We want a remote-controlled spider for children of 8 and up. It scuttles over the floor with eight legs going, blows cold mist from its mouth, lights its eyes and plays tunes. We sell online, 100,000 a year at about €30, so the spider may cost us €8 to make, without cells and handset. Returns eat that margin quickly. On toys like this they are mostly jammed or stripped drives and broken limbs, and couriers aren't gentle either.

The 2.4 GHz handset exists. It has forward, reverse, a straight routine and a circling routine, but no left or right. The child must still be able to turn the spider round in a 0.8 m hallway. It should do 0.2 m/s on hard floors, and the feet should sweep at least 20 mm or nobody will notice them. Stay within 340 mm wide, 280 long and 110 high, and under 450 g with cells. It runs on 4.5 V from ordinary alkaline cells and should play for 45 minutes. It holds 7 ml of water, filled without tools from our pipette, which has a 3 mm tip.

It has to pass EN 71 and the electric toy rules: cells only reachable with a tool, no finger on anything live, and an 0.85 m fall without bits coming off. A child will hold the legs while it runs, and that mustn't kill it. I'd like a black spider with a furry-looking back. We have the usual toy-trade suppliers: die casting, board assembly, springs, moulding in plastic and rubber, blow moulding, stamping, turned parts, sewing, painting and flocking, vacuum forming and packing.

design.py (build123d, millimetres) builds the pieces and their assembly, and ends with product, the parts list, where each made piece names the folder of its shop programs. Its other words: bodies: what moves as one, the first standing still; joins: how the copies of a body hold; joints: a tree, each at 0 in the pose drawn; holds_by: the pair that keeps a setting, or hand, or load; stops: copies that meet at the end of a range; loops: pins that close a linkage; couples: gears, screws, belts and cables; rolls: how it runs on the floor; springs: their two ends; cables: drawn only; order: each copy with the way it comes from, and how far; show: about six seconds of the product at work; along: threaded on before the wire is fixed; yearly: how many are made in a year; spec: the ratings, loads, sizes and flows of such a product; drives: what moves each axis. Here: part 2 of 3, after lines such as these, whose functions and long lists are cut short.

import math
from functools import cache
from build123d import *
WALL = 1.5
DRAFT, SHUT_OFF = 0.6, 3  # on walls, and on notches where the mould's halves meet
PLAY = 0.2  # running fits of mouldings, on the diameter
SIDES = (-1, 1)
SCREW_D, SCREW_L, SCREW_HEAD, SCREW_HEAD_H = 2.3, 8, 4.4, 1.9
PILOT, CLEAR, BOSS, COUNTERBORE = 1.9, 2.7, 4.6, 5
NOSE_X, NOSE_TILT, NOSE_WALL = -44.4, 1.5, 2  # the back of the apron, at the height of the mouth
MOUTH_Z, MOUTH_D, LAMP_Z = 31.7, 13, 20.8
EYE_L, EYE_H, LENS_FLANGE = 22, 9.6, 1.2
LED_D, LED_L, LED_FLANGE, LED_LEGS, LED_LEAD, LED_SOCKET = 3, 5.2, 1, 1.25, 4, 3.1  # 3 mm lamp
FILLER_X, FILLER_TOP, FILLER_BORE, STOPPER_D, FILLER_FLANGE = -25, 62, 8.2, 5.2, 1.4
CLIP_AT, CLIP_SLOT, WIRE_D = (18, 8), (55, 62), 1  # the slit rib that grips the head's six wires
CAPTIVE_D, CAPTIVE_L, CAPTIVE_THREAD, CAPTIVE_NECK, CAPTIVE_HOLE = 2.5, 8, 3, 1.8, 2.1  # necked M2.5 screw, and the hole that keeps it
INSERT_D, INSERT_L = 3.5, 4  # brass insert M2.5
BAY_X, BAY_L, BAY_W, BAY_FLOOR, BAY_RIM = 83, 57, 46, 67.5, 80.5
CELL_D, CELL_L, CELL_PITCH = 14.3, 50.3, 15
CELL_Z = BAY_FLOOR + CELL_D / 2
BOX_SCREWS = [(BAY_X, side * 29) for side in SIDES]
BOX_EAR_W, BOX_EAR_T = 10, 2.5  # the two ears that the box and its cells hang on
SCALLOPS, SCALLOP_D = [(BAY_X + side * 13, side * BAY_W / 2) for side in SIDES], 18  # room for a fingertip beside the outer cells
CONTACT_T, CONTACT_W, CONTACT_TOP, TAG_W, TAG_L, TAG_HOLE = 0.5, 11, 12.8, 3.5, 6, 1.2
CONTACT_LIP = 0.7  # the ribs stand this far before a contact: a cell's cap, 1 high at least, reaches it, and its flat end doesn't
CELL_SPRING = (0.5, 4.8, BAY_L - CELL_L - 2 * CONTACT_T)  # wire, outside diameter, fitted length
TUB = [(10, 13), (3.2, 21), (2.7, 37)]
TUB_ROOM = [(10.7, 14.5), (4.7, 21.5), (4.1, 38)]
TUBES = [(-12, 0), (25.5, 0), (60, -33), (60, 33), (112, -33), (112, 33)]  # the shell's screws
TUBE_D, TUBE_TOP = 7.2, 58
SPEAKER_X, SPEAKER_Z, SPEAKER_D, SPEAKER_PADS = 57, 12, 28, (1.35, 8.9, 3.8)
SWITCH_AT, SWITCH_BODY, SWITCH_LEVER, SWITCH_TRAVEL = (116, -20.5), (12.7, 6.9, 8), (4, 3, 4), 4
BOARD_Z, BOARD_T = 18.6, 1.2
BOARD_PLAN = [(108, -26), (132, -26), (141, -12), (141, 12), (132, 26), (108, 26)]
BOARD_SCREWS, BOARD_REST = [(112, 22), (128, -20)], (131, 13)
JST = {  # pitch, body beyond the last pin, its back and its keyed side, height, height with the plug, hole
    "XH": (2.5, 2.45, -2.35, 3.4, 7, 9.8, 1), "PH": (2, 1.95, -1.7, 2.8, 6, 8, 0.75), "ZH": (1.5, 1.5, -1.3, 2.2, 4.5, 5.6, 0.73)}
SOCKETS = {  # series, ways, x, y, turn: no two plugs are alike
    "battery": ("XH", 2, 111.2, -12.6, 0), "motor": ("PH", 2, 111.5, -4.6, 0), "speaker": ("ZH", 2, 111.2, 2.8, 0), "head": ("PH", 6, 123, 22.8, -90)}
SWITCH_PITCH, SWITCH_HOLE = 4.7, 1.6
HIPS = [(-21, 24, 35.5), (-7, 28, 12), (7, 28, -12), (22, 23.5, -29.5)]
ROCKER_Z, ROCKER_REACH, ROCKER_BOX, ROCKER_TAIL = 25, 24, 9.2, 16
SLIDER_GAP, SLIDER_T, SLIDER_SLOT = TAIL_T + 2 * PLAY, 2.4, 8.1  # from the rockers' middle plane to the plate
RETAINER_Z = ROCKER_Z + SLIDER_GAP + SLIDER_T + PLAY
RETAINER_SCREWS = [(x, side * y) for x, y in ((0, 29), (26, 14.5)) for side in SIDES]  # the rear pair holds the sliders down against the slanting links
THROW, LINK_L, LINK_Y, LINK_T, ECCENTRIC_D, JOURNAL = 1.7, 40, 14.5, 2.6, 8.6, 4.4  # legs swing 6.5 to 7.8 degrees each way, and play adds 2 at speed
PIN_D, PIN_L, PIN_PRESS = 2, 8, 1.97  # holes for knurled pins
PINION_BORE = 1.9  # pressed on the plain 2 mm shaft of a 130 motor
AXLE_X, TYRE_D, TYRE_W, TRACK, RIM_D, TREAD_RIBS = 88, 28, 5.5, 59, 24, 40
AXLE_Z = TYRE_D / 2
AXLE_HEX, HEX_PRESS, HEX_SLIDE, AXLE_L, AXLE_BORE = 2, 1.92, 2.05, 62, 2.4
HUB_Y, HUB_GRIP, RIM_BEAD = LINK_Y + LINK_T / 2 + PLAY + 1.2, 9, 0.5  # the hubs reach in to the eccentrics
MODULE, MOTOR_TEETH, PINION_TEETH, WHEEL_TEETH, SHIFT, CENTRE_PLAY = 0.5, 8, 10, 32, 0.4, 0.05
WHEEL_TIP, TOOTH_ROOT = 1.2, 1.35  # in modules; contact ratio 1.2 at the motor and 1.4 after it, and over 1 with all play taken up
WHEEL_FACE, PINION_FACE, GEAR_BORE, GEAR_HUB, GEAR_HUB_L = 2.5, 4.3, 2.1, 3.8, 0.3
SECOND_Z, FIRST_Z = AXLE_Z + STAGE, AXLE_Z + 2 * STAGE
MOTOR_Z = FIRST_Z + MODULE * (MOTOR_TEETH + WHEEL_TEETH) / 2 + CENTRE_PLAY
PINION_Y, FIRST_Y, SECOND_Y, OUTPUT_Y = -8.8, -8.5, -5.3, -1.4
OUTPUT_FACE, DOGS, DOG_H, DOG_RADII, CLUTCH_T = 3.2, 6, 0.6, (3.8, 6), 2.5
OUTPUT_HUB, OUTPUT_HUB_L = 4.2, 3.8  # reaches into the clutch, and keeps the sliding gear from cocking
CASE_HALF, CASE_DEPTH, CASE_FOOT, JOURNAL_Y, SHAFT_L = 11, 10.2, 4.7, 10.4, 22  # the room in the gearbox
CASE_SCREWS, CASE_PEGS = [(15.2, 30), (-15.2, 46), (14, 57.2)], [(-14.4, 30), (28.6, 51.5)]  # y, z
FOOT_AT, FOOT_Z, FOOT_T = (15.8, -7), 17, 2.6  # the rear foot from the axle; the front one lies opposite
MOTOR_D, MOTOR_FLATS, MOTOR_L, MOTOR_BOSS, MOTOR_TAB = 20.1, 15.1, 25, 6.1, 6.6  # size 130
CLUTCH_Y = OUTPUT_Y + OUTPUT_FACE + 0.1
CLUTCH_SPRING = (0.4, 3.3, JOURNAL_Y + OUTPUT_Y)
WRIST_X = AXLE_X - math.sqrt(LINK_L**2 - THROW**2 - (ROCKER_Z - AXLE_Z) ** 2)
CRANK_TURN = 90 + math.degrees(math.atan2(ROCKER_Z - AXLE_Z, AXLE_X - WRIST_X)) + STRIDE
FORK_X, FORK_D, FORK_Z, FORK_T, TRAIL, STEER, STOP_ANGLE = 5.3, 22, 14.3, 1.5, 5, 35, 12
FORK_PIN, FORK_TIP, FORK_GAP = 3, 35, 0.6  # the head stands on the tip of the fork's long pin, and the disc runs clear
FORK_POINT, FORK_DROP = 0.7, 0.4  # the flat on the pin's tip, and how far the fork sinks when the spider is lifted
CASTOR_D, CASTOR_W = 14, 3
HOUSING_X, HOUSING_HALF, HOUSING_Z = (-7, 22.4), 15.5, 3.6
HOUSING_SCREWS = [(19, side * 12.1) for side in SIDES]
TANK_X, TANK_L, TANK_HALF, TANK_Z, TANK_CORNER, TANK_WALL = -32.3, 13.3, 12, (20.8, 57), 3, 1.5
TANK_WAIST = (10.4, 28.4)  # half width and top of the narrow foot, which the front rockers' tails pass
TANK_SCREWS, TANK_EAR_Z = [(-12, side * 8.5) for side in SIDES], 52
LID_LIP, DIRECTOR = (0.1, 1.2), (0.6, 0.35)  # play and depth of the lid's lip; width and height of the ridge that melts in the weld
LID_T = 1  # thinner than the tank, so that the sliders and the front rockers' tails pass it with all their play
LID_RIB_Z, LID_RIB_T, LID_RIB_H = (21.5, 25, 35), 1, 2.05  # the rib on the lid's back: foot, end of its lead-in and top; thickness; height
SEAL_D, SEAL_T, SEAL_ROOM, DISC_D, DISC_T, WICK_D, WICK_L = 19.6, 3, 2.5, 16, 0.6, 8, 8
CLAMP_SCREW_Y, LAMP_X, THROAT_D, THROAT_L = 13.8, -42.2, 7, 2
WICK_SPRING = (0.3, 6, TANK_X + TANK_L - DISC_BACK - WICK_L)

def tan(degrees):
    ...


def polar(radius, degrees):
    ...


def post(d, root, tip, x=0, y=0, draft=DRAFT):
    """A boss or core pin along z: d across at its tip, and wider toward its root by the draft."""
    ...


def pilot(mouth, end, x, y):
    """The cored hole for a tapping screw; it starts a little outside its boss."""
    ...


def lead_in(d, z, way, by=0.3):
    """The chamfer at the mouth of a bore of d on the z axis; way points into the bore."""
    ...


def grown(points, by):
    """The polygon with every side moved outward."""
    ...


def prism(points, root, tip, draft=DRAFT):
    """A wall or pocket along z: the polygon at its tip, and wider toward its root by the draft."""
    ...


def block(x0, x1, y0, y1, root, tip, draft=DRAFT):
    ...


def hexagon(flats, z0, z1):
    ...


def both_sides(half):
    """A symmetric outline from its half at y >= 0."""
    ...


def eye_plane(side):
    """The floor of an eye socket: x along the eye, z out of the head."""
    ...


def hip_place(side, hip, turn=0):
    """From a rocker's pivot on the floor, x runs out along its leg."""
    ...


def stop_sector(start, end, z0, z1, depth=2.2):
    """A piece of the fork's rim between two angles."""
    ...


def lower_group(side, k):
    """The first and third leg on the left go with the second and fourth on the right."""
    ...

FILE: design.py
def gear(teeth, shift, tip, phase):
    """Involute teeth of 20 degrees; one tooth stands at the angle phase."""
    pitch = MODULE * teeth / 2
    base, root, outer = pitch * polar(1, 20)[0], pitch - MODULE * (TOOTH_ROOT - shift), pitch + MODULE * (tip + shift)
    involute = lambda a: math.tan(a) - a
    half = lambda r: math.degrees((MODULE * (math.pi / 2 + 2 * shift * tan(20)) - 0.04) / (2 * pitch) + involute(math.radians(20)) - involute(math.acos(min(base / r, 1))))
    start = max(base, root)
    radii = (start, (start + outer) / 2, outer)
    with BuildSketch() as outline:
        with BuildLine():
            for k in range(teeth):
                mid = phase + 360 * k / teeth
                for side in SIDES:
                    ThreePointArc(*[polar(r, mid + side * half(r)) for r in radii])
                    if root < base:
                        Line(polar(root, mid + side * half(base)), polar(base, mid + side * half(base)))
                Line(polar(outer, mid - half(outer)), polar(outer, mid + half(outer)))
                Line(polar(root, mid + half(start)), polar(root, mid + 360 / teeth - half(start)))
        make_face()
    return outline.sketch


def make_motor_pinion():
    with BuildPart() as pinion:
        extrude(gear(MOTOR_TEETH, SHIFT, 0.8, 90), amount=PINION_FACE, dir=(0, 0, 1))
        add(post(PINION_BORE, -1, 9, draft=0), mode=Mode.SUBTRACT)
    return pinion.part


def make_compound_gear():
    """Runs free on its shaft, between two ribs of the gearbox."""
    end = WHEEL_FACE + PINION_FACE + GEAR_HUB_L
    with BuildPart() as compound:
        extrude(gear(WHEEL_TEETH, -SHIFT, WHEEL_TIP, 180 / WHEEL_TEETH), amount=WHEEL_FACE, dir=(0, 0, 1))
        extrude(Pos(0, 0, WHEEL_FACE) * gear(PINION_TEETH, SHIFT, 0.9, 90), amount=PINION_FACE, dir=(0, 0, 1))
        add(post(GEAR_HUB, -GEAR_HUB_L, end, draft=0))
        add([post(GEAR_BORE, -1, 9, draft=0), lead_in(GEAR_BORE, end, -1)], mode=Mode.SUBTRACT)
    return compound.part


def dogs(z, longer=0):
    """The ramps of the slip clutch, 37 degrees steep."""
    ramp = Plane.YZ * prism([(-1.2, z), (1.2, z), (0.4, z + DOG_H), (-0.4, z + DOG_H)], DOG_RADII[0] - longer, DOG_RADII[1] - 0.2 + 2 * longer, 0)
    return [Rot(0, 0, 360 * k / DOGS) * ramp for k in range(DOGS)]


def make_output_gear():
    """Free to turn and slide on the axle. The spring holds its ramps in the clutch, and at about 40 mN m it backs off and clicks over."""
    with BuildPart() as output:
        extrude(gear(WHEEL_TEETH, -SHIFT, WHEEL_TIP, 180 / WHEEL_TEETH), amount=OUTPUT_FACE, dir=(0, 0, 1))
        add([*dogs(OUTPUT_FACE), post(OUTPUT_HUB, OUTPUT_FACE, OUTPUT_FACE + OUTPUT_HUB_L)])
        add([post(AXLE_BORE, -1, 9, draft=0), lead_in(AXLE_BORE, OUTPUT_FACE + OUTPUT_HUB_L, -1)], mode=Mode.SUBTRACT)
    return output.part


def make_clutch():
    """Keyed by the axle's hexagon; its hub passes the spring's thrust on to the right eccentric."""
    with BuildPart() as clutch:
        add([post(2 * DOG_RADII[1], 0, CLUTCH_T, draft=0), post(OUTPUT_HUB + 2.4, CLUTCH_T, OUTPUT_HUB_L + 1.4), post(JOURNAL - 0.2, CLUTCH_T, JOURNAL_Y - CLUTCH_Y)])
        add([*dogs(OUTPUT_Y + OUTPUT_FACE - CLUTCH_Y, 0.4), hexagon(HEX_SLIDE, -1, 10), post(OUTPUT_HUB + 0.3, -1, OUTPUT_HUB_L + 0.2)], mode=Mode.SUBTRACT)
        add(lead_in(HEX_SLIDE, OUTPUT_HUB_L + 0.2, 1), mode=Mode.SUBTRACT)
    return clutch.part


def coil(wire, outer, length):
    with BuildPart() as spring:
        with BuildSketch():
            Circle(outer / 2)
            Circle(outer / 2 - wire, mode=Mode.SUBTRACT)
        extrude(amount=length)
    return spring.part


def make_clutch_spring():
    return coil(*CLUTCH_SPRING)


def make_axle():
    with BuildPart() as axle:
        with BuildSketch():
            RegularPolygon(AXLE_HEX / 2, 6, major_radius=False)
        extrude(amount=AXLE_L / 2, both=True)
    return axle.part


def case_room():
    low, high = MOTOR_Z - MOTOR_FLATS / 2 - 0.05, MOTOR_Z + MOTOR_FLATS / 2 + 0.05
    return [(-CASE_HALF, 0), (CASE_HALF, 0), (CASE_HALF, low), (MOTOR_L + 0.2, low), (MOTOR_L + 0.2, high), (-CASE_HALF, high)]


def lying(d, x0, x1, y):
    return Plane.YZ * post(d, x0, x1, y, 0, 0)


def case_notches(side):
    """Where the axle, the motor's bosses and its terminals pass through the gearbox's walls."""
    terminals = block(MOTOR_L - 1, MOTOR_L + 2.5, MOTOR_Z - 1.6, MOTOR_Z + 1.6, -side, side * (MOTOR_TAB + 1.2), SHUT_OFF)
    return [lying(JOURNAL + 0.15, -20, 20, AXLE_Z), lying(MOTOR_BOSS + 0.1, -3, 30, MOTOR_Z), terminals]


def under_case(side):
    """What lies below the open foot of a gearbox half."""
    return Pos(0, CASE_FOOT, 0) * Rot(-side * SHUT_OFF, 0, 0) * block(-40, 40, -20, 0, -30, 30, 0)


def case_half(side):
    """Half of the gearbox, parted through all its shafts: x across the spider, y up, z along it. The belly closes its foot."""
    back, room = side * CASE_DEPTH, case_room()
    foot_x, foot_z = side * FOOT_AT[1], side * FOOT_AT[0]
    with BuildPart() as half:
        add(prism(grown(room, WALL), 0, back + side * WALL) - under_case(side))
        ears = [(x, y, BOSS if side > 0 else BOSS + 1, SCREW_L if side > 0 else WALL) for x, y in CASE_SCREWS] + [(x, y, 4.2, 2) for x, y in CASE_PEGS]
        for x, y, d, length in ears:
            add(post(d, 0, side * length, x, y))
            web = (x - 1.1, x + 1.1, y - 4, y) if y > room[-1][1] else (*sorted((x, x - math.copysign(4, x))), y - 1.1, y + 1.1)
            add(block(*web, 0, side * length))
        add(block(foot_x - 3.4, foot_x + 3.4, FOOT_Z + 0.05, FOOT_Z + FOOT_T - 0.05, back, foot_z + side * 3))
        add(block(foot_x - CLEAR / 2, foot_x + CLEAR / 2, FOOT_Z - 1, FOOT_Z + 3, foot_z + side * 4, foot_z - side * CLEAR / 2), mode=Mode.SUBTRACT)
        add(prism(room, -side, back), mode=Mode.SUBTRACT)
        for wall in SIDES:  # bearing pads
            for y, reach, inner in ((AXLE_Z, 3.6, 10), (SECOND_Z, 1.7, 9.1), (FIRST_Z, 1.7, 9)):
                add(block(*sorted((wall * inner, wall * (CASE_HALF + 0.5))), y - reach, y + reach, back + side * 0.5, 0))
        add(block(-1.4, -0.2, room[2][1] - 0.3, room[-1][1] + 0.5, back + side * 0.5, 0))  # the motor's front seat
        near, far = GEAR_HUB_L + PLAY, WHEEL_FACE + PINION_FACE + GEAR_HUB_L + PLAY
        for x, y, rise in ((FIRST_Y + far, FIRST_Z, 2.3), (SECOND_Y - near - 1.2, SECOND_Z, 1.5), (SECOND_Y + far, SECOND_Z, 1.5)):  # ribs at the gears' hubs
            add(block(x, x + 1.2, y - 1.5, y + rise, back + side * 0.5, side * (PIN_D / 2 + 0.15)))
        notches = case_notches(side) + [lying(PIN_D + 0.05, -SHAFT_L / 2 - 0.15, SHAFT_L / 2 + 0.15, y) for y in (SECOND_Z, FIRST_Z)]
        notches += [pilot(0, SCREW_L + 1, x, y) if side > 0 else post(CLEAR, 1, -10, x, y, 0) for x, y in CASE_SCREWS]
        add(notches, mode=Mode.SUBTRACT)
        for x, y in CASE_PEGS:
            add(post(1.8, 0, -1.8, x, y, 2) if side > 0 else post(2.05, 1, -3, x, y, 0), mode=Mode.ADD if side > 0 else Mode.SUBTRACT)
    return half.part


def make_gearbox_front():
    return case_half(-1)


def make_gearbox_rear():
    return case_half(1)


def bead(radius):
    """The ring round a rim that keeps the tyre on."""
    with BuildPart() as ring:
        with BuildSketch(Plane.XZ):
            Polygon(*both_sides([(radius + RIM_BEAD, 0.3), (radius - 0.1, 1), (radius - 1, 1)]), align=None)
        revolve(axis=Axis.Z)
    return ring.part


def wheel_body(hub, inner_end):
    """z points outward, from the middle of the tyre."""
    half = TYRE_W / 2
    with BuildPart() as wheel:
        add([post(RIM_D, -half, half, draft=0), bead(RIM_D / 2)])
        add([post(RIM_D - 2.8, side * (half + 1), side * 0.65) for side in SIDES], mode=Mode.SUBTRACT)
        add([post(hub, 0, half), post(hub, 0, inner_end - TRACK / 2)])
    return wheel.part


def hub_bore():
    """The axle is pressed down to the floor of this bore; the floors in wheel and bush set the length of all that lies between them."""
    floor, mouth = (AXLE_L - TRACK) / 2, HUB_Y - TRACK / 2
    return hexagon(HEX_PRESS, mouth, floor) + [post(AXLE_BORE, mouth - 1, floor - HUB_GRIP), post(HEX_PRESS - 0.2, floor - HUB_GRIP, floor - HUB_GRIP + 0.9, draft=20), lead_in(AXLE_BORE, mouth, 1)]


def make_drive_wheel():
    """The left wheel drives alone, so that the spider can turn without scrubbing."""
    with BuildPart() as wheel:
        add(wheel_body(4.6, HUB_Y))
        add(hub_bore(), mode=Mode.SUBTRACT)
    return wheel.part


def make_idle_wheel():
    with BuildPart() as wheel:
        add(wheel_body(JOURNAL + 2.8, HUB_Y + PLAY))
        add(post(JOURNAL + PLAY, TYRE_W, HUB_Y - TRACK / 2), mode=Mode.SUBTRACT)
    return wheel.part


def make_wheel_bush():
    """Fast on the axle; the right wheel runs on it, between its head and the eccentric."""
    head = TYRE_W / 2 + PLAY
    with BuildPart() as bush:
        add([post(JOURNAL, head, HUB_Y - TRACK / 2), post(JOURNAL + 2.2, head, head + 1.2, draft=0)])
        add(hub_bore(), mode=Mode.SUBTRACT)
    return bush.part


def make_tyre():
    bore = RIM_D / 2 - 0.3  # it is stretched onto the rim
    with BuildPart() as tyre:
        with BuildSketch():
            Circle(TYRE_D / 2)
            Circle(bore, mode=Mode.SUBTRACT)
            with PolarLocations(TYRE_D / 2 + 0.1, TREAD_RIBS):
                Circle(0.5, mode=Mode.SUBTRACT)
        extrude(amount=TYRE_W / 2, both=True)
        add(bead(bore), mode=Mode.SUBTRACT)
    return tyre.part


def make_front_wheel():
    with BuildPart() as wheel:
        Cylinder(CASTOR_D / 2, CASTOR_W)
        fillet(wheel.edges().filter_by(GeomType.CIRCLE), 1.2)
        Hole((PIN_D + PLAY) / 2)
    return wheel.part


def castor_hole(reach=5):
    return Plane.XZ * post(PIN_PRESS, -5, reach, TRAIL, CASTOR_D / 2, 0)


def make_front_fork():
    """Running forward, the left wheel's push holds it on its straight stop; in reverse the same push throws it over to the other.
    Its pin is dipped in silicone grease. It stays thrown up to 0.21 m/s, so the controller backs at 55 % drive, 0.18 m/s."""
    low, top = CASTOR_D / 2 - 2.4, FORK_Z + FORK_T
    with BuildPart() as fork:
        add([post(FORK_D, FORK_Z, top, draft=0), post(FORK_PIN, top, FORK_TIP)])
        chamfer(fork.edges().group_by(Axis.Z)[-1], (FORK_PIN - FORK_POINT) / 2)
        for side in SIDES:
            y = side * (CASTOR_W / 2 + 1.3)
            add(block(TRAIL - 2.4, TRAIL + 2.4, y - 1, y + 1, FORK_Z, low))
        add([stop_sector(180 - STOP_ANGLE / 2 - STEER, 180 + STOP_ANGLE / 2, FORK_Z - 1, top + 1, 2.5), castor_hole()], mode=Mode.SUBTRACT)
    return fork.part


def before_housing():
    """What lies ahead of the tray's leaning front."""
    return block(HOUSING_X[0] - 10, HOUSING_X[0], -20, 20, 0, TUB[0][1], SHUT_OFF)


def make_wheel_housing():
    """The rectangular tray under the head, open in front."""
    deck, (x0, x1), floor = TUB[0][1], HOUSING_X, HOUSING_Z + WALL
    with BuildPart() as housing:
        add(block(x0 - 1, x1, -HOUSING_HALF, HOUSING_HALF, deck, HOUSING_Z))
        fillet(housing.edges().filter_by(Axis.X).group_by(Axis.Z)[0], 1.8)
        add([block(x0 - 2, x1 - WALL, WALL - HOUSING_HALF, HOUSING_HALF - WALL, deck + 1, floor), before_housing()], mode=Mode.SUBTRACT)
        for side in SIDES:  # the fork drops on these two ribs when the spider is lifted
            add(block(FORK_X - 5, FORK_X + 2.4, side * 9 - 0.65, side * 9 + 0.65, floor, FORK_Z - FORK_DROP))
        add([block(x - BOSS / 2, x1 - 1, *sorted((y * 0.81, y * 1.2)), floor, deck) for x, y in HOUSING_SCREWS])
        add([pilot(deck, floor + 0.3, x, y) for x, y in HOUSING_SCREWS], mode=Mode.SUBTRACT)
        sweep = [(-3, -3.6), (8.4, -4.8), (12.7, -2.4), (12.7, 2), (11, 6.6), (8.6, 9), (3, 7.8), (-3, 2.4)]
        add(prism([(FORK_X + x, y) for x, y in sweep], HOUSING_Z - 1, floor + 0.01, 0), mode=Mode.SUBTRACT)
    return housing.part


def tank_outline():
    (low, high), half, corner = TANK_Z, TANK_HALF, TANK_CORNER
    waist, step = TANK_WAIST
    right = [(waist - corner, low), (waist, low + corner), (waist, step), (half, step + half - waist), (half, high - corner), (half - corner, high)]
    return right + [(-x, y) for x, y in reversed(right)]


def filler(d, root, tip, draft=DRAFT):
    """A round along the tank's filler neck."""
    return Plane.ZX * post(d, root, tip, FILLER_X - TANK_X, 0, draft)


def make_tank():
    """7 ml of water. x across the spider, y up, z back from the face that the mist disc lies on."""
    with BuildPart() as tank:
        add([prism(tank_outline(), TANK_L, 0), filler(FILLER_BORE + 2.8, TANK_Z[1] - 0.5, FILLER_TOP)])
        add([post(BOSS, TANK_L, 0, side * CLAMP_SCREW_Y, MOUTH_Z) for side in SIDES])
        add(prism(grown(tank_outline(), -TANK_WALL), TANK_L + 1, TANK_WALL), mode=Mode.SUBTRACT)
        add(post(WICK_D + 2.6, TANK_WALL, WICK_L, 0, MOUTH_Z))  # the wick's sleeve, slit to let the water in
        holes = [post(WICK_D + 0.2, WICK_L + 1, -1, 0, MOUTH_Z), block(-1.2, 1.2, MOUTH_Z - 6, MOUTH_Z + 6, WICK_L + 1, TANK_WALL)]
        holes += [filler(FILLER_BORE, FILLER_TOP + 1, TANK_Z[1] - 2)] + [pilot(0, TANK_L - 1.5, side * CLAMP_SCREW_Y, MOUTH_Z) for side in SIDES]
        add(holes, mode=Mode.SUBTRACT)
    return tank.part


def make_tank_lid():
    """Two ears are screwed to the head, and a rib leans on the belly's front tube, so that seal and stopper can't tip the tank into the sliders.
    Drawn as moulded: the ridge round its rim is the energy director, which melts into the tank's rim in the weld."""
    outline, screw = grown(tank_outline(), TANK_L * tan(DRAFT)), TANK_SCREWS[0][0] - TANK_X - TANK_L
    (foot, knee, top), reach = LID_RIB_Z, LID_T + LID_RIB_H
    with BuildPart() as lid:
        add([prism(outline, 0, LID_T, 0), prism(grown(outline, -TANK_WALL - LID_LIP[0]), 0, -LID_LIP[1])])
        ridge, slope = grown(outline, -TANK_WALL / 2), math.degrees(math.atan(DIRECTOR[0] / 2 / DIRECTOR[1]))
        add(prism(ridge, 0, -DIRECTOR[1], slope) - prism(grown(ridge, -DIRECTOR[0] / 2), -1, 0, slope))
        add(prism(grown(outline, -TANK_WALL - 1.4), -2, 0), mode=Mode.SUBTRACT)
        add(post(3, 0, -2.5, 0, MOUTH_Z))  # seat of the wick's spring
        side_view = Plane.YZ * prism([(foot, LID_T), (top + LID_RIB_H, LID_T), (top, reach), (knee, reach)], -LID_RIB_T, LID_RIB_T, 0)
        add(block(-LID_RIB_T / 2, LID_RIB_T / 2, *TANK_Z, LID_T, reach) & side_view)
        for _, y in TANK_SCREWS:
            add(block(y - 3, y + 3, TANK_EAR_Z + 0.05, TANK_EAR_Z + WALL - 0.05, LID_T, screw + 3))
            add(block(y - CLEAR / 2, y + CLEAR / 2, TANK_EAR_Z - 1, TANK_EAR_Z + 3, screw + 4, screw - CLEAR / 2), mode=Mode.SUBTRACT)
    return lid.part


def make_nozzle():
    """Clamps the mist disc, leads the mist to the mouth, and carries the lamp under it. Axes as on the tank, from the mouth's middle."""
    front, lamp, seat, cup = NOSE_X + 0.3 - TANK_X, LAMP_Z - MOUTH_Z, LAMP_X - TANK_X, SEAL_ROOM + WALL
    with BuildPart() as nozzle:
        add([post(SEAL_D + 3.2, 0, -cup), post(MOUTH_D + 1.2, 0, front)])
        with BuildSketch():
            SlotCenterToCenter(2 * CLAMP_SCREW_Y, BOSS + 0.8)
            with Locations(*[(side * CLAMP_SCREW_Y, 0) for side in SIDES]):
                Circle(CLEAR / 2, mode=Mode.SUBTRACT)
        extrude(amount=-WALL)
        add(block(-3, 3, lamp - 2.8, -6.3, 0, seat - LED_FLANGE - 0.4))  # the lamp's bracket
        socket = Pos(0, lamp, 0) * (post(LED_D + 0.9, front, seat) + lead_in(LED_D + 0.9, seat - LED_FLANGE - 0.4, 1))  # takes the lamp's flange
        bell = Solid.make_cone(THROAT_D / 2, MOUTH_D / 2 - 0.4, -front - SEAL_ROOM - THROAT_L, Plane((0, 0, -SEAL_ROOM - THROAT_L), z_dir=(0, 0, -1)))
        leads = [block(-1, 1, lamp - 4, lamp + 3.2, -12, -cup - 0.2), block(-1, 1, lamp - 4, lamp - 0.6, -12, 1), block(-1.5, 1.5, 8, 13, 1, -SEAL_ROOM)]
        add([post(SEAL_D + 0.4, 1, -SEAL_ROOM), post(THROAT_D, 0, front, draft=0), bell, socket, *leads], mode=Mode.SUBTRACT)
    return nozzle.part


def make_filler_seal():
    """Stays in the filler neck, under the shell; z = 0 lies on the neck. The crest's stopper squeezes its wall by a fifth."""
    with BuildPart() as seal:
        add([post(FILLER_BORE + 2.6, 0, FILLER_FLANGE), post(FILLER_BORE + 0.5, 0, -4)])
        chamfer(seal.edges().group_by(Axis.Z)[0], 0.6)
        add(post(STOPPER_D - 0.4, 2, -5), mode=Mode.SUBTRACT)
    return seal.part


def make_wick_spring():
    return coil(*WICK_SPRING)


def contact_place(end, y):
    """A contact stands against the front (-1) or rear (1) wall of the bay: x across, y up, z toward the cells."""
    return Plane((BAY_X + end * BAY_L / 2, y, BAY_FLOOR), x_dir=(0, -end, 0), z_dir=(-end, 0, 0)).location

def make_battery_box():
    x0, x1, half = BAY_X - BAY_L / 2, BAY_X + BAY_L / 2, BAY_W / 2
    with BuildPart() as box:
        add(block(x0 - WALL, x1 + WALL, -half - WALL, half + WALL, BAY_RIM, BAY_FLOOR - WALL))
        chamfer([edge for edge in box.edges() if edge.length < 20], 1.7)
        add([post(SCALLOP_D + 2 * WALL, BAY_RIM, BAY_FLOOR - WALL, x, y, 1) for x, y in SCALLOPS])
        with BuildSketch(Plane.XY.offset(BAY_RIM)):
            with Locations((BAY_X, 0)):
                SlotCenterToCenter(2 * BOX_SCREWS[1][1], BOX_EAR_W, rotation=90)
            with Locations(*BOX_SCREWS):
                Circle(CLEAR / 2, mode=Mode.SUBTRACT)
        extrude(amount=-BOX_EAR_T)
        add([block(x0, x1, -half, half, BAY_RIM + 1, BAY_FLOOR), *[post(SCALLOP_D, BAY_RIM + 1, BAY_FLOOR, x, y, 1) for x, y in SCALLOPS]], mode=Mode.SUBTRACT)
        add([block(x0 + 6, x1 - 6, side * CELL_PITCH / 2 - 0.6, side * CELL_PITCH / 2 + 0.6, BAY_FLOOR, BAY_FLOOR + 4) for side in SIDES])
        grip = CONTACT_W / 2 - 0.9
        for end in SIDES:  # ribs, and the slots behind them that the contacts slide into
            ends = sorted((BAY_X + end * (BAY_L / 2 + 0.5), BAY_X + end * (BAY_L / 2 - CONTACT_T - CONTACT_LIP)))
            for y0, y1 in ((-half - 0.5, -CELL_PITCH - grip), (CELL_PITCH + grip, half + 0.5), sorted((end * grip, end * (CELL_PITCH - grip)))):
                add(block(*ends, y0, y1, BAY_FLOOR, BAY_FLOOR + CONTACT_TOP))
            for y, width in ((end * CELL_PITCH, CONTACT_W), (-end * CELL_PITCH / 2, CONTACT_W + CELL_PITCH)):
                slot = sorted((BAY_X + end * BAY_L / 2, BAY_X + end * (BAY_L / 2 - CONTACT_T - 0.02)))
                add(block(*slot, y - width / 2 - 0.05, y + width / 2 + 0.05, BAY_RIM + 1, BAY_FLOOR), mode=Mode.SUBTRACT)
            add(contact_place(end, end * CELL_PITCH) * block(-TAG_W / 2 - 0.2, TAG_W / 2 + 0.2, -3, 1, 0, 1.1, 0), mode=Mode.SUBTRACT)
    return box.part


def contact_outline(width, tag):
    """Corners of a flat contact, with their radii."""
    right = [(width / 2, 0, 0.8), (width / 2, CONTACT_TOP, 0.8)]
    if tag:
        right = [(TAG_W / 2, -TAG_L, 0.8), (TAG_W / 2, 0, 0.3)] + right
    return right + [(-x, y, r) for x, y, r in reversed(right)]


def contact(width, tag):
    corners = contact_outline(width, tag)
    with BuildPart() as plate:
        with BuildSketch() as blank:
            Polygon(*[c[:2] for c in corners], align=None)
            for x, y, r in corners:
                fillet(blank.vertices().sort_by_distance((x, y, 0))[0], r)
            if tag:
                with Locations((0, TAG_W / 2 - TAG_L)):
                    Circle(TAG_HOLE / 2, mode=Mode.SUBTRACT)
        extrude(amount=CONTACT_T)
    return plate.part


def make_bridge_contact():
    return contact(CONTACT_W + CELL_PITCH, False)


def make_end_contact():
    return contact(CONTACT_W, True)


def make_cell_spring():
    return coil(*CELL_SPRING)


def socket_place(name):
    x, y, turn = SOCKETS[name][2:]
    return Pos(x, y, 0) * Rot(0, 0, turn)


def pin_row(name):
    """Where the pins of a socket lie along its own y, from pin 1 on."""
    series, ways = SOCKETS[name][:2]
    return [(k - (ways - 1) / 2) * JST[series][0] for k in range(ways)]


def socket_pins(name):
    """The same on the board."""
    return [tuple((socket_place(name) * Pos(0, y, 0)).position)[:2] for y in pin_row(name)]


def make_main_board():
    with BuildPart() as board:
        with BuildSketch():
            Polygon(*BOARD_PLAN, align=None)
            with Locations(*BOARD_SCREWS):
                Circle(CLEAR / 2, mode=Mode.SUBTRACT)
            with Locations(*[(SWITCH_AT[0] + k * SWITCH_PITCH, SWITCH_AT[1]) for k in (-1, 0, 1)]):
                Circle(SWITCH_HOLE / 2, mode=Mode.SUBTRACT)
            for name, (series, *_) in SOCKETS.items():
                with Locations(*socket_pins(name)):
                    Circle(JST[series][-1] / 2, mode=Mode.SUBTRACT)
        extrude(amount=BOARD_T)
    return board.part


# Bought parts


def make_screw():
    with BuildPart() as screw:
        with BuildSketch(Plane.XZ):
            r, head = SCREW_D / 2, SCREW_HEAD / 2
            Polygon((0, -SCREW_L), (0.25, -SCREW_L), (r, 1.84 - SCREW_L), (r, 0), (head, 0), (head, 1.1), (1.45, SCREW_HEAD_H), (0, SCREW_HEAD_H), align=None)
        revolve(axis=Axis.Z)
        with BuildSketch(Plane.XY.offset(SCREW_HEAD_H)):  # cross recess
            Rectangle(2.2, 0.5)
            Rectangle(0.5, 2.2)
        extrude(amount=-1, mode=Mode.SUBTRACT)
    return screw.part


def make_captive_screw():
    """It is driven through the cover's small hole once, and its neck then keeps it there."""
    r, neck, head, start = CAPTIVE_D / 2, CAPTIVE_NECK / 2, SCREW_HEAD / 2, CAPTIVE_THREAD - CAPTIVE_L
    with BuildPart() as screw:
        with BuildSketch(Plane.XZ):
            Polygon((0, -CAPTIVE_L), (neck, -CAPTIVE_L), (r, 0.35 - CAPTIVE_L), (r, start), (neck, start), (neck, 0), (head, 0), (head, 1.1), (1.45, SCREW_HEAD_H), (0, SCREW_HEAD_H), align=None)
        revolve(axis=Axis.Z)
        with BuildSketch(Plane.XY.offset(SCREW_HEAD_H)):  # cross recess
            Rectangle(2.2, 0.5)
            Rectangle(0.5, 2.2)
        extrude(amount=-1, mode=Mode.SUBTRACT)
    return screw.part


def make_insert():
    with BuildPart() as insert:
        add(post(INSERT_D, 0, -INSERT_L, draft=0))
        add(post(CAPTIVE_D, 1, -INSERT_L - 1, draft=0), mode=Mode.SUBTRACT)
    return insert.part


def dowel(length):
    with BuildPart() as pin:
        add(post(PIN_D, 0, length, draft=0))
        chamfer(pin.edges().filter_by(GeomType.CIRCLE), 0.2)
    return pin.part


def make_gear_shaft():
    return dowel(SHAFT_L)


def make_pin():
    """The knurl, which stands 0.1 proud where the pin is pressed in, is drawn plain."""
    return dowel(PIN_L)


def make_cell():
    with BuildPart() as cell:
        add(post(CELL_D, 0, CELL_L - 1.2, draft=0))
        chamfer(cell.edges().filter_by(GeomType.CIRCLE), 0.4)
        add(post(5.1, 1, CELL_L, draft=0))
    return cell.part


def led():
    with BuildPart() as lamp:
        add(post(LED_D, 0, LED_L, draft=0))
        fillet(lamp.edges().group_by(Axis.Z)[-1], LED_D / 2 - 0.05)
        add([post(LED_D + 0.8, 0, LED_FLANGE, draft=0)] + [block(side * LED_LEGS - 0.25, side * LED_LEGS + 0.25, -0.25, 0.25, 0, -LED_LEAD, 0) for side in SIDES])
    return lamp.part


def make_eye_lamp():
    return led()


def make_mouth_lamp():
    return led()


def motor_can(width, top, length):
    return post(width, top, top - length, draft=0) & block(-20, 20, (MOTOR_D - MOTOR_FLATS - width) / 2, (MOTOR_FLATS + width - MOTOR_D) / 2, 1, -30, 0)


def make_motor():
    with BuildPart() as motor:
        add(motor_can(MOTOR_D, 0, MOTOR_L - 5))
        fillet(motor.faces().sort_by(Axis.Z)[-1].edges(), 0.9)
        add([motor_can(MOTOR_D - 1, 5 - MOTOR_L, 5), post(MOTOR_BOSS, 1.6, -MOTOR_L - 1.5, draft=0)])
        add([block(side * MOTOR_TAB - 0.2, side * MOTOR_TAB + 0.2, -1, 1, -MOTOR_L, -MOTOR_L - 3, 0) for side in SIDES])
        add(post(PIN_D + 0.04, 2, -2.6, draft=0), mode=Mode.SUBTRACT)
    return motor.part


def make_motor_shaft():
    with BuildPart() as shaft:
        add(post(PIN_D, -2.5, 9, draft=0))
        chamfer(shaft.edges().group_by(Axis.Z)[-1], 0.2)
    return shaft.part


def make_capacitor():
    """Lies across the motor's terminals."""
    with BuildPart() as capacitor:
        add(post(4.5, -1.5, -3.5, draft=0))
        fillet(capacitor.edges().filter_by(GeomType.CIRCLE), 0.7)
        add(block(-MOTOR_TAB - 0.3, MOTOR_TAB + 0.3, -0.25, 0.25, -2.25, -2.75, 0))
        add([block(side * MOTOR_TAB - 0.3, side * MOTOR_TAB + 0.3, -0.25, 0.25, 0, -2.5, 0) for side in SIDES])
    return capacitor.part


def make_switch_body():
    length, width, height = SWITCH_BODY
    with BuildPart() as body:
        add([block(0.2 - length / 2, length / 2 - 0.2, 0.2 - width / 2, width / 2 - 0.2, 0, height, 0), block(-length / 2, length / 2, -width / 2, width / 2, 0.8, height, 0)])
        run, half = (SWITCH_LEVER[0] + SWITCH_TRAVEL) / 2, SWITCH_LEVER[1] / 2 + 0.1
        add(block(-run, run, -half, half, height - 1, height + 1, 0), mode=Mode.SUBTRACT)
        add([block(k * SWITCH_PITCH - 0.6, k * SWITCH_PITCH + 0.6, -0.2, 0.2, 0.5, -3.2, 0) for k in (-1, 0, 1)])
    return body.part


def make_switch_lever():
    length, width, out = SWITCH_LEVER
    with BuildPart() as lever:
        add(block(-(length + SWITCH_TRAVEL) / 2, (length - SWITCH_TRAVEL) / 2, -width / 2, width / 2, SWITCH_BODY[2] - 0.95, SWITCH_BODY[2] + out, 0))
    return lever.part


def make_speaker():
    """Gasket on z = 0, cone open to +z, magnet and two solder pads behind."""
    r = SPEAKER_D / 2
    with BuildPart() as speaker:
        with BuildSketch(Plane.XZ):
            Polygon((0, -1), (4.9, -1.9), (r - 2.8, -0.5), (r - 2, -0.5), (r - 2, 0), (r, 0), (r, -1.1), (r - 2.3, -1.1), (11.4, -3.1), (6.75, -3.1), (6.75, -5), (0, -5), align=None)
        revolve(axis=Axis.Z)
        add(block(-2.6, 2.6, -SPEAKER_PADS[1] - 1.8, 1.8 - SPEAKER_PADS[1], -3, -SPEAKER_PADS[2], 0))
    return speaker.part


def socket(name):
    """The pins lie along y, and the key's slot at +x."""
    (_, beyond, back, key, height, _, hole), pins = JST[SOCKETS[name][0]], pin_row(name)
    end = pins[-1] + beyond
    with BuildPart() as header:
        add(block(back, key, -end, end, 0, height, 0))
        add([block(back + 0.5, key - 0.5, 0.55 - end, end - 0.55, 1.5, height + 1, 0), block(key - 0.8, key + 1, -0.6, 0.6, 2.5, height + 1, 0)], mode=Mode.SUBTRACT)
        add([post(hole - 0.2, 0.5, -3.4, 0, y, 0) for y in pins])
    return header.part


def plug(name):
    (pitch, beyond, back, key, _, top, _), pins = JST[SOCKETS[name][0]], pin_row(name)
    end = pins[-1] + beyond
    with BuildPart() as housing:
        add([block(back + 0.48, key - 0.48, 0.53 - end, end - 0.53, 1.5, top, 0), block(key - 0.8, key, -0.5, 0.5, 3, top, 0), block(back, key, 0.05 - end, end - 0.05, top - 1, top, 0)])
        add([post(0.7 * pitch, top + 1, top - 2, 0, y, 0) for y in pins], mode=Mode.SUBTRACT)
    return housing.part


def make_socket_xh2():
    return socket("battery")


def make_plug_xh2():
    return plug("battery")


def make_socket_ph2():
    return socket("motor")


def make_plug_ph2():
    return plug("motor")


def make_socket_zh2():
    return socket("speaker")


def make_plug_zh2():
    return plug("speaker")


def make_socket_ph6():
    return socket("head")


def make_plug_ph6():
    return plug("head")


def make_mist_disc():
    with BuildPart() as disc:
        add(post(DISC_D, -DISC_T / 2, DISC_T / 2, draft=0))
        add(post(WICK_D, -DISC_T, DISC_T / 2 - 0.2, draft=0), mode=Mode.SUBTRACT)  # the foil lies behind the ceramic ring
        add(post(2.5, DISC_T / 2 - 0.2, DISC_T / 2 - 0.45, draft=64))  # its perforated dimple
    return disc.part


def make_disc_seal():
    with BuildPart() as seal:
        add(post(SEAL_D, -SEAL_T / 2, SEAL_T / 2, draft=0))
        fillet(seal.edges().filter_by(GeomType.CIRCLE), 0.6)
        add([post(WICK_D + 3, -2, 2, draft=0), post(DISC_D, -DISC_T / 2, DISC_T / 2, draft=0)], mode=Mode.SUBTRACT)
        add(block(-1.2, 1.2, DISC_D / 2 - 1, SEAL_D, -2, DISC_T / 2, 0), mode=Mode.SUBTRACT)  # the leads leave on the dry side
    return seal.part


def make_wick():
    with BuildPart() as wick:
        add(post(WICK_D, 0, WICK_L, draft=0))
    return wick.part


# Where the moving pieces stand


def on_shaft(y, z, turn=0, side=1):
    """z of the piece runs along a shaft of the gearbox, to the right or to the left; turn is about +y."""
    return Plane((AXLE_X, y, z), x_dir=(1, 0, 0), z_dir=(0, side, 0)).location * Rot(0, 0, side * turn)


def crank(side):
    """The eccentric's centre and the wrist pin; the left link works the lower slider."""
    x, down = polar(-side * THROW, CRANK_TURN)
    centre = Vector(AXLE_X + x, side * LINK_Y, AXLE_Z - down)
    return centre, Vector(centre.X - math.sqrt(LINK_L**2 - (ROCKER_Z - centre.Z) ** 2), side * LINK_Y, ROCKER_Z)


def link_place(side):
    centre, wrist = crank(side)
    return Plane(centre, x_dir=wrist - centre, z_dir=(0, 1, 0)).location


def slider_place(side):
    return Pos(crank(side)[1].X - WRIST_X, 0, ROCKER_Z) * Rot(180 * (side > 0), 0, 0)


def leg_root(side, k):
    """A rocker's pivot, turned as its slider has it."""
    shift, angle = crank(-1 if lower_group(side, k) else 1)[1].X - WRIST_X, HIPS[k][2]
    return hip_place(side, HIPS[k], math.degrees(math.asin(polar(1, angle)[1] + shift / ROCKER_TAIL)) - angle)


def rocker_place(side, k):
    return leg_root(side, k) * Pos(0, 0, ROCKER_Z) * Rot(0 if lower_group(side, k) else 180, 0, 0)


def cell_place(k):
    """The middle cell's plus points back, that of the outer two forward."""
    way = -1 if k else 1
    return Plane((BAY_X - way * (BAY_L / 2 - CONTACT_T - CELL_SPRING[2]), k * CELL_PITCH, CELL_Z), z_dir=(way, 0, 0)).location


def eye_lamp_place(side):
    return eye_plane(side).offset(-WALL - LENS_FLANGE - LED_FLANGE).location


def mouth_lamp_place():
    return Plane((LAMP_X, 0, LAMP_Z), x_dir=(0, 0, 1), z_dir=(-1, 0, 0)).location


LEGS = [(side, k) for side in SIDES for k in range(len(HIPS))]
SECOND_TURN = -CRANK_TURN * WHEEL_TEETH / PINION_TEETH
FIRST_TURN = -SECOND_TURN * WHEEL_TEETH / PINION_TEETH
MOTOR_TURN = -FIRST_TURN * WHEEL_TEETH / MOTOR_TEETH
UPSIDE_DOWN = Rot(180, 0, 0)
BOARD_TOP = BOARD_Z + BOARD_T
CASTOR_AT = (FORK_X + TRAIL, 0, CASTOR_D / 2)


def along_x(x, y=0, z=0, way=1):
    """x of the piece lies across the spider, y up, and z along it."""
    return Plane((x, y, z), x_dir=(0, way, 0), z_dir=(way, 0, 0)).location


def pin_place(centre):
    return Plane.XZ.location * Pos(centre[0], centre[2], -centre[1] - PIN_L / 2)


def motor_place():
    return Plane.XZ.location * Pos(AXLE_X, MOTOR_Z, 0)


def cell_spring_place(k):
    return cell_place(k) * Pos(0, 0, -CELL_SPRING[2])


SCREWS = {  # where the head bears; the shank points to -z
    "Shell screw": [Pos(x, y, TUBE_TOP - WALL) * UPSIDE_DOWN for x, y in TUBES],
    "Tank screw": [Pos(x, y, TANK_EAR_Z) * UPSIDE_DOWN for x, y in TANK_SCREWS],
    "Nozzle screw": [along_x(TANK_X - WALL, side * CLAMP_SCREW_Y, MOUTH_Z, -1) for side in SIDES],
    "Box screw": [Pos(x, y, BAY_RIM - BOX_EAR_T) * UPSIDE_DOWN for x, y in BOX_SCREWS],
    "Gearbox screw": [along_x(AXLE_X - WALL, y, z, -1) for y, z in CASE_SCREWS],
    "Foot screw": [Pos(AXLE_X + side * FOOT_AT[0], side * FOOT_AT[1], FOOT_Z + FOOT_T) for side in SIDES],
    "Board screw": [Pos(x, y, BOARD_TOP) for x, y in BOARD_SCREWS],
    "Retainer screw": [Pos(x, y, RETAINER_Z + WALL) for x, y in RETAINER_SCREWS],
    "Housing screw": [Pos(x, y, TUB_ROOM[0][1]) for x, y in HOUSING_SCREWS],
}


def screws(*groups):
    """The copies of the screw that belong to these groups."""
    names = [name for name, places in SCREWS.items() for _ in places]
    return [f"Screw-{k + 1}" for k, name in enumerate(names) if name in groups]


def copies(piece, count):
    return [f"{piece}-{k + 1}" for k in range(count)]


def lead(colour, *points, d=WIRE_D):
    """A wire through these points."""
    points = [Vector(p) for p in points]
    ways = [(b - p).normalized() + (p - a).normalized() for a, p, b in zip(points, points[1:], points[2:])]
    ways = [points[1] - points[0], *ways, points[-1] - points[-2]]
    return {"d": d, "finish": f"{colour} plastic", "through": [["frame", list(p), list(way.normalized())] for p, way in zip(points, ways)]}


def from_plug(name, pin):
    """Out of a plug and straight up."""
    top = BOARD_TOP + JST[SOCKETS[name][0]][5]
    return [(*socket_pins(name)[pin - 1], top + rise) for rise in (-2, 0.5, 2.5)]


def slack(y, x=134):
    """A spare loop in the tail, so that the shell can be lifted by 60 and unplugged."""
    return [(x - 5, y, 38), (x, y, 47), (x - 5, y, 56)]


def loom(k):
    """The way of the head's six wires: round the spare loop, over the gearbox, through the neck and the clip."""
    (x, y), z, abreast = CLIP_AT, CLIP_SLOT[1] - (k + 0.55) * (WIRE_D + 0.05), 3 + k * (WIRE_D + 0.1)
    return [*slack(abreast), (112, abreast, 57.5), (98, abreast, 58.5), (76, abreast, 58.5), (54, abreast, 55), (36, abreast, 53), (x + 6, y, z), (x + 2, y, z), (x - 2, y, z), (x - 6, y, z)]


def eye_leg(side, leg, back=0):
    return (eye_lamp_place(side) * Pos(leg * LED_LEGS, 0, -LED_LEAD - back)).position


def tag_hole(end):
    return (contact_place(end, end * CELL_PITCH) * Pos(0, TAG_W / 2 - TAG_L, CONTACT_T / 2)).position


COLOURS = {-1: "black", 1: "red"}
LEADS = [
    lead("red", *from_plug("battery", 1), *slack(-CELL_PITCH, 132), (100, -CELL_PITCH, 58), (76, -CELL_PITCH, 60), (61, -CELL_PITCH, 63), tag_hole(-1), d=1.2),
    lead("black", *from_plug("battery", 2), (122, -13, 35), (135, -12, 38), (140, -2, 43), (136, 12, 44), (128, 24, 48), (121, 22, 58), (117, 16, 62.5), tag_hole(1), d=1.2),
    lead("red", *from_plug("motor", 1), (108, -2, 35), (103, 14, 34), (97, 26, 33.5), (86, 27.5, 35), (AXLE_X - MOTOR_TAB, 27.5, 41), (AXLE_X - MOTOR_TAB, 27.5, MOTOR_Z - 1), d=1.2),
    lead("black", *from_plug("motor", 2), (108.5, 1, 37.5), (105, 15, 36.5), (101.5, 26.5, 35), (96.5, 28.3, 36), (AXLE_X + MOTOR_TAB, 28, 40), (AXLE_X + MOTOR_TAB, 27.5, MOTOR_Z - 1), d=1.2),
]
for n, (side, colour) in enumerate(COLOURS.items()):
    pad = (SPEAKER_X + SPEAKER_PADS[1], side * SPEAKER_PADS[0])
    y = side * 0.55
    LEADS += [
        lead(colour, *from_plug("speaker", 1 + n), (106, y, 49), (98, y, 58.5), (76, y, 58.5), (68, y, 46), (*pad, 24), (*pad, SPEAKER_Z + SPEAKER_PADS[2])),
        lead(colour, *from_plug("head", 1 + n), *loom(n), (-4, 10 + y, 49), (-12, 13 + y, 44), (-22, 15 + y, 44), (-31, 15 + y, 46.5), (-35.5 - y, 9, 48.5), (-34.5, y, 47), (-34.3, y, 43),
             (-34.2, y, MOUTH_Z + DISC_D / 2 - 0.5)),
        lead(colour, *from_plug("head", 3 + n), *loom(2 + n), (-3, 13 + y, 49), eye_leg(1, side, 4), eye_leg(1, side)),
        lead(colour, eye_leg(1, side), eye_leg(1, side, 3), (-15 + y, 12, 46 + y), (-16.5, 6, 45.5 + y), (-16.7, 0, 45.5 + y), (-16.5, -6, 45.5 + y), (-15 + y, -12, 46 + y), eye_leg(-1, side, 3), eye_leg(-1, side)),
        lead(colour, *from_plug("head", 5 + n), *loom(4 + n), (0, 11 + y, 47), (-10, 14 + y, 41), (-23, 16.5 + y, 39), (-28 + y, 17.5, 31), (-28 + y, 16.5, 22), (-28 + y, 10, 18.6),
             (-28.5 + y, 2 + y, 18.6), (-31.5, y, 18.6), (-35.5, y * 0.8, 18.7), (-37.1, y * 0.8, 19.7 + y), (LAMP_X + LED_LEAD - 0.3, y * 0.5, LAMP_Z + side * LED_LEGS)),
    ]

GLOSS = "black plastic"
FLOCK = "#050505 matt paint"  # black nylon flock on adhesive
MADE = {  # material and finish
    "Upper shell": ("ABS", FLOCK), "Crest": ("ABS", FLOCK), "Battery cover": ("ABS", FLOCK), "Belly": ("ABS", GLOSS), "Leg": ("ABS", GLOSS), "Palp": ("ABS", GLOSS),
    "Eye lens": ("PC", "#8c1010 clear"), "Rocker": ("acetal (POM)", GLOSS), "Slider": ("acetal (POM)", "white plastic"), "Link": ("acetal (POM)", "white plastic"),
    "Retainer": ("ABS", GLOSS), "Eccentric": ("acetal (POM)", "white plastic"), "Motor pinion": ("acetal (POM)", "white plastic"),
    "Compound gear": ("acetal (POM)", "white plastic"), "Output gear": ("acetal (POM)", "white plastic"), "Clutch": ("acetal (POM)", "white plastic"), "Wheel bush": ("acetal (POM)", GLOSS),
    "Clutch spring": ("spring steel", "steel"), "Axle": ("spring steel", "blackened steel"), "Gearbox front": ("ABS", GLOSS), "Gearbox rear": ("ABS", GLOSS),
    "Drive wheel": ("acetal (POM)", GLOSS), "Idle wheel": ("PA6", GLOSS), "Tyre": ("TPE", "black rubber"), "Front wheel": ("acetal (POM)", GLOSS), "Front fork": ("acetal (POM)", GLOSS), "Wheel housing": ("ABS", GLOSS),
    "Tank": ("ABS", "white plastic"), "Tank lid": ("ABS", "white plastic"), "Nozzle": ("ABS", GLOSS), "Filler seal": ("silicone", "black rubber"),
    "Wick spring": ("stainless steel 304", "stainless steel"), "Battery box": ("ABS", GLOSS), "Bridge contact": ("brass C260", "nickel"), "End contact": ("brass C260", "nickel"),
    "Cell spring": ("spring steel", "nickel"), "Main board": ("FR4", "green plastic"),
}
MOTOR = "small brushed DC motor 130, 6 V, 12500 rpm"
SWITCH = "slide switch SPDT, 12.7 x 6.9, 4 mm travel, lever 4"
MISTER = "ultrasonic mist disc 16 mm, 110 kHz, 1.5 W, live ring lacquered, in its silicone ring"
CONNECTORS = {"XH2": ("B2B-XH-A", "XHP-2", 0.25), "PH2": ("B2B-PH-K-S", "PHR-2", 0.15), "ZH2": ("B2B-ZR", "ZHR-2", 0.08), "PH6": ("B6B-PH-K-S", "PHR-6", 0.35)}  # header, plug, grams of each
leg_names = [f"{'left' if side < 0 else 'right'} leg {k + 1}" for side, k in LEGS]
slider_names, link_names = {-1: "lower slider", 1: "upper slider"}, {-1: "left link", 1: "right link"}
FORK_WAY = [[0.08, 0, 1], [0, 0, 60]]  # a wrist pin follows the lean of its link's fork
up, down, right, left = [0, 0, 1], [0, 0, -1], [0, 1, 0], [0, -1, 0]


def put(names, way=None, travel=30):
    return {"put": [names] if isinstance(names, str) else names} | ({"from": list(way), "travel": travel} if way else {})


def hinge(name, on, at, axis, **more):
    return {"name": name, "type": "hinge", "on": on, "moves": name, "at": list(at), "axis": axis, **more}


def rockers(lower):
    return [f"Rocker-{n + 1}" for n, leg in enumerate(LEGS) if lower_group(*leg) == lower]


product = {
    "name": "Remote-controlled spray spider",  # without its handset and pipette
    "yearly": 100000,
    "pieces": {name: {"folder": name.lower().replace(" ", "_"), "material": material, "finish": finish} for name, (material, finish) in MADE.items()} | {
        "Screw": {"bought": "TAPPING 2.3x8", "finish": "blackened steel"},
        "Captive screw": {"bought": "captive pan head screw M2.5 x 8, neck 1.8 x 5", "finish": "zinc steel", "material": "steel", "grams": 0.38,
                          "threads": [{"male": True, "d": CAPTIVE_D, "pitch": 0.45, "from": [0, 0, CAPTIVE_THREAD - CAPTIVE_L], "to": [0, 0, -CAPTIVE_L]}]},
        "Insert": {"bought": "INSERT M2.5x4"},
        "Gear shaft": {"bought": "ISO2338 2x22"},
        "Pin": {"bought": "knurled steel pin 2 x 8", "finish": "steel", "material": "steel", "grams": 0.2},
        "Cell": {"bought": "CELL AA", "grams": 23},
        "Eye lamp": {"bought": "LED 3", "finish": "red clear"},
        "Mouth lamp": {"bought": "LED 3 mm, red and blue, two leads, 20 mA", "finish": "clear", "material": "PC", "grams": 0.15},
        "Motor": {"bought": MOTOR, "finish": "zinc steel", "material": "steel", "grams": 16.6},
        "Motor shaft": {"bought": MOTOR, "finish": "steel", "material": "steel", "grams": 0.27},
        "Capacitor": {"bought": "ceramic disc capacitor 100 nF 50 V", "finish": "#c8862c plastic", "material": "ceramic", "grams": 0.15},
        "Switch body": {"bought": SWITCH, "finish": "zinc steel", "material": "steel", "grams": 1.54},
        "Switch lever": {"bought": SWITCH, "finish": GLOSS, "material": "acetal (POM)", "grams": 0.3},
        "Speaker": {"bought": "speaker 28 mm, 8 ohm, 0.5 W", "finish": "zinc steel", "material": "steel", "grams": 5.5},
        **{f"{kind} {name}": {"bought": f"JST {name[:2]} {name[2]} {what}", "finish": "white plastic", "material": "PA6", "grams": grams}
           for name, (header, housing, grams) in CONNECTORS.items() for kind, what in (("Socket", f"top-entry header {header}"), ("Plug", f"crimp plug {housing}"))},
        "Mist disc": {"bought": MISTER, "finish": "stainless steel", "material": "stainless steel", "grams": 0.7},
        "Disc seal": {"bought": MISTER, "finish": "white rubber", "material": "silicone", "grams": 0.6},
        "Wick": {"bought": "cotton humidifier wick 8 mm", "finish": "white felt", "material": "felt", "grams": 0.1},
    },
    "bodies": {
        "frame": ["Belly-1"],
        # the output gear leaves the axle's motion only while the clutch slips
        "axle": ["Axle-1", "Output gear-1", "Clutch-1", "Clutch spring-1", *copies("Eccentric", 2), "Drive wheel-1", "Tyre-1", "Wheel bush-1"],
        "idle wheel": ["Idle wheel-1", "Tyre-2"],
        "second gear": ["Compound gear-2"],
        "first gear": ["Compound gear-1"],
        "rotor": ["Motor shaft-1", "Motor pinion-1"],
        **{link_names[side]: [f"Link-{n}"] for n, side in enumerate(SIDES, 1)},
        **{slider_names[side]: [f"Slider-{n}", f"Pin-{n}"] for n, side in enumerate(SIDES, 1)},
        **{name: [f"Rocker-{n}", f"Leg-{n}"] for n, name in enumerate(leg_names, 1)},
        "steering": ["Front fork-1", "Pin-3"],
        "front wheel": ["Front wheel-1"],
        "switch": ["Switch lever-1"],
    },
    "joins": [
        *[[f"Leg-{n}", f"Rocker-{n}", "snap"] for n in range(1, len(LEGS) + 1)],
        *[[f"{a}-{n}", b.format(n), how] for n in (1, 2) for a, b, how in (("Pin", "Slider-{}", "press"), ("Eye lens", "Upper shell-1", "glue"), ("Eye lamp", "Eye lens-{}", "glue"))],
        *[[name, "Axle-1", "press"] for name in ("Drive wheel-1", "Wheel bush-1")],
        ["Tyre-1", "Drive wheel-1", "press"],
        ["Tyre-2", "Idle wheel-1", "press"],
        ["Motor pinion-1", "Motor shaft-1", "press"],
        ["Pin-3", "Front fork-1", "press"],
        ["Capacitor-1", "Motor-1", "solder"],
        ["Speaker-1", "Belly-1", "glue"],
        ["Switch body-1", "Main board-1", "solder"],
        *[[f"Socket {name}-1", "Main board-1", "solder"] for name in CONNECTORS],
        *[[f"Plug {name}-1", f"Socket {name}-1", "press"] for name in CONNECTORS],  # friction latches, which a hand undoes
        ["Tank lid-1", "Tank-1", "weld"],  # ultrasonic
        ["Mouth lamp-1", "Nozzle-1", "glue"],
        ["Crest-1", "Filler seal-1", "press"],  # the stopper in the soft seal; two fingers pull it out to fill the tank
        ["Insert-1", "Upper shell-1", "press"],  # pressed in hot
        ["Filler seal-1", "Tank-1", "press"],
        ["Cell spring-1", "Bridge contact-2", "solder"],
        ["Cell spring-2", "Bridge contact-1", "solder"],
        ["Cell spring-3", "End contact-2", "solder"],
    ],
    "joints": [
        hinge("axle", "frame", (AXLE_X, 0, AXLE_Z), left),
        hinge("idle wheel", "frame", (AXLE_X, TRACK / 2, AXLE_Z), left),  # it runs on the axle's bush, and turns against it only in a curve
        hinge("second gear", "frame", (AXLE_X, 0, SECOND_Z), left),
        hinge("first gear", "frame", (AXLE_X, 0, FIRST_Z), left),
        hinge("rotor", "frame", (AXLE_X, 0, MOTOR_Z), left),
        *[hinge(link_names[side], "axle", crank(side)[0], left) for side in SIDES],
        *[{"name": slider_names[side], "type": "slide", "on": "frame", "moves": slider_names[side], "at": [FORK_X, 0, ROCKER_Z], "axis": [1, 0, 0]} for side in SIDES],
        *[hinge(name, "frame", (HIPS[k][0], side * HIPS[k][1], ROCKER_Z), up) for name, (side, k) in zip(leg_names, LEGS)],
        hinge("steering", "frame", (FORK_X, 0, FORK_Z), up, range=[0, STEER], holds_by="load"),
        hinge("front wheel", "steering", CASTOR_AT, left),
        {"name": "switch", "type": "slide", "on": "frame", "moves": "switch", "at": [*SWITCH_AT, BOARD_Z - SWITCH_BODY[2]], "axis": [1, 0, 0], "range": [0, SWITCH_TRAVEL], "holds_by": ["Switch body-1", "Switch lever-1"]},
    ],
    "stops": [{"joint": "steering", "at": angle, "between": ["Front fork-1", "Belly-1"]} for angle in (0, STEER)],
    "loops": [
        *[{"between": [link_names[side], slider_names[side]], "at": list(crank(side)[1]), "axis": left} for side in SIDES],
        *[{"between": [slider_names[-1 if lower_group(*leg) else 1], name], "type": "slot", "along": right, "axis": up,
           "at": list((rocker_place(*leg) * Pos(-ROCKER_TAIL, 0, -SLIDER_GAP - SLIDER_T / 2)).position)} for name, leg in zip(leg_names, LEGS)],
    ],
    "couples": [
        {"follows": "second gear", "drive": "axle", "ratio": -WHEEL_TEETH / PINION_TEETH, "between": ["Compound gear-2", "Output gear-1"]},
        {"follows": "first gear", "drive": "second gear", "ratio": -WHEEL_TEETH / PINION_TEETH, "between": ["Compound gear-1", "Compound gear-2"]},
        {"follows": "rotor", "drive": "first gear", "ratio": -WHEEL_TEETH / MOTOR_TEETH, "between": ["Motor pinion-1", "Compound gear-1"]},
    ],
    "springs": [
        {"copy": "Clutch spring-1", "from": ["axle", [AXLE_X, -JOURNAL_Y, AXLE_Z]], "to": ["axle", [AXLE_X, OUTPUT_Y, AXLE_Z]]},
    ],
    "rolls": {"along": [-1, 0, 0], "wheels": [["axle", "Tyre-1"], ["idle wheel", "Tyre-2"], ["front wheel", "Front wheel-1"]], "driven_by": "axle"},
    # 0.7 mN m x 41 x 0.73 is the rating; the clutch slips at the peak, under the stall of 0.066; the speed, 0.27 m/s, is that at the running load of 0.007
    "drives": [{"joint": "axle", "by": ["Motor-1", "Motor shaft-1"], "rated": 0.02, "peak": 0.04, "speed": 1100}],
    # Supply: three AA cells, 4.5 V, 1.4 A at most, through a MOSFET against reversed cells, a resettable fuse and the slide switch.
    # 4.5 V rail: DRV8837 bridge to the motor (0.16 A running, 0.65 A stalled), MOSFET and tapped 25/800 uH inductor to the mist disc (0.55 A for
    # 1.5 W, 80 V peak to peak), voice chip to the speaker (0.12 A). 3.3 V rail from an MCP1700, 60 mA: controller, 2.4 GHz receiver, both eyes and the mouth lamp.
    # Cells (XH), motor (PH) and speaker (ZH) each have a two-way plug of their own size; disc, eyes and mouth lamp share a six-way plug.
    # The disc's wet foil is tied to the cells' negative pole by the black lead; the red one feeds its lacquered ring.
    # There are no sensors; the motor stops when the handset falls silent.
    "cables": LEADS,
    "order": [
        put("Belly-1"),
        {"group": "castor", "steps": [put("Front fork-1"), put("Front wheel-1", down, 20), put("Pin-3", right, 12)]},
        put("@castor", down),
        put("Wheel housing-1", down),
        put(screws("Housing screw"), up, 60),
        put("Speaker-1", up, 60),
        {"group": "left wheel", "steps": [put("Drive wheel-1"), put("Tyre-1", left, 12)]},
        {"group": "right wheel", "steps": [put("Idle wheel-1"), put("Tyre-2", right, 12), put("Wheel bush-1", right, 20)]},
        *[{"group": f"crank {n}", "steps": [put(f"Eccentric-{n}"), put(f"Link-{n}", (0, -side, 0), 10)]} for n, side in enumerate(SIDES, 1)],
        {"group": "axle", "steps": [put("Axle-1"), put("@right wheel", right, 20), put("@crank 2", left, 55), put("Clutch-1", left, 45), put("Output gear-1", left, 45),
                                    put("Clutch spring-1", left, 45), put("@crank 1", left), put("@left wheel", left, 20)]},
        *[{"group": f"gear {n}", "steps": [put(f"Gear shaft-{n}"), put(f"Compound gear-{n}", left, 25)]} for n in (1, 2)],
        {"group": "motor", "steps": [put(["Motor-1", "Motor shaft-1"]), put("Motor pinion-1", left, 10), put("Capacitor-1", right, 10)]},
        {"group": "train", "steps": [put("@axle"), *[put(name, up) for name in ("@gear 2", "@gear 1", "@motor")]]},
        {"group": "gearbox", "steps": [put("Gearbox rear-1"), put("@train", (-1, 0, 0)),
                                       {"put": ["Gearbox front-1"], "path": [[-13, 0, 0], [0, 0, 60]]}, put(screws("Gearbox screw"), (-1, 0, 0), 20)]},
        put("@gearbox", up, 70),
        put(screws("Foot screw"), up, 60),
        {"group": "board", "steps": [put("Main board-1"), put(["Switch body-1", "Switch lever-1"], down, 15), put([f"Socket {name}-1" for name in CONNECTORS], up, 10)]},
        put("@board", up, 60),
        put(screws("Board screw"), up, 60),
        *[{"group": f"slider {n}", "steps": [put(f"Slider-{n}"), put(f"Pin-{n}", (0, side, 0), 9)]} for n, side in enumerate(SIDES, 1)],
        {"put": ["@slider 1"], "path": FORK_WAY},
        put(rockers(True), up, 60),
        put(rockers(False), up, 60),
        {"put": ["@slider 2"], "path": FORK_WAY},
        put("Retainer-1", up, 60),
        put(screws("Retainer screw"), up, 60),
        put(copies("Palp", 2), up),
        {"group": "tank", "steps": [put("Tank-1"), put("Wick-1", (1, 0, 0), 20), put("Wick spring-1", (1, 0, 0), 20), put("Tank lid-1", (1, 0, 0), 20), put("Filler seal-1", up, 10),
                                    put(["Mist disc-1", "Disc seal-1"], (-1, 0, 0), 10), put("Nozzle-1", (-1, 0, 0), 20), put(screws("Nozzle screw"), (-1, 0, 0), 20), put("Mouth lamp-1", (-1, 0, 0), 15)]},
        *[{"group": f"eye {n}", "steps": [put(f"Eye lens-{n}"), put(f"Eye lamp-{n}", -eye_plane(side).z_dir, 10)]} for n, side in enumerate(SIDES, 1)],
        *[{"group": f"contact {n}", "steps": [put(plate), put(f"Cell spring-{n}", (way, 0, 0), 10)]} for n, plate, way in ((1, "Bridge contact-2", -1), (2, "Bridge contact-1", 1), (3, "End contact-2", -1))],
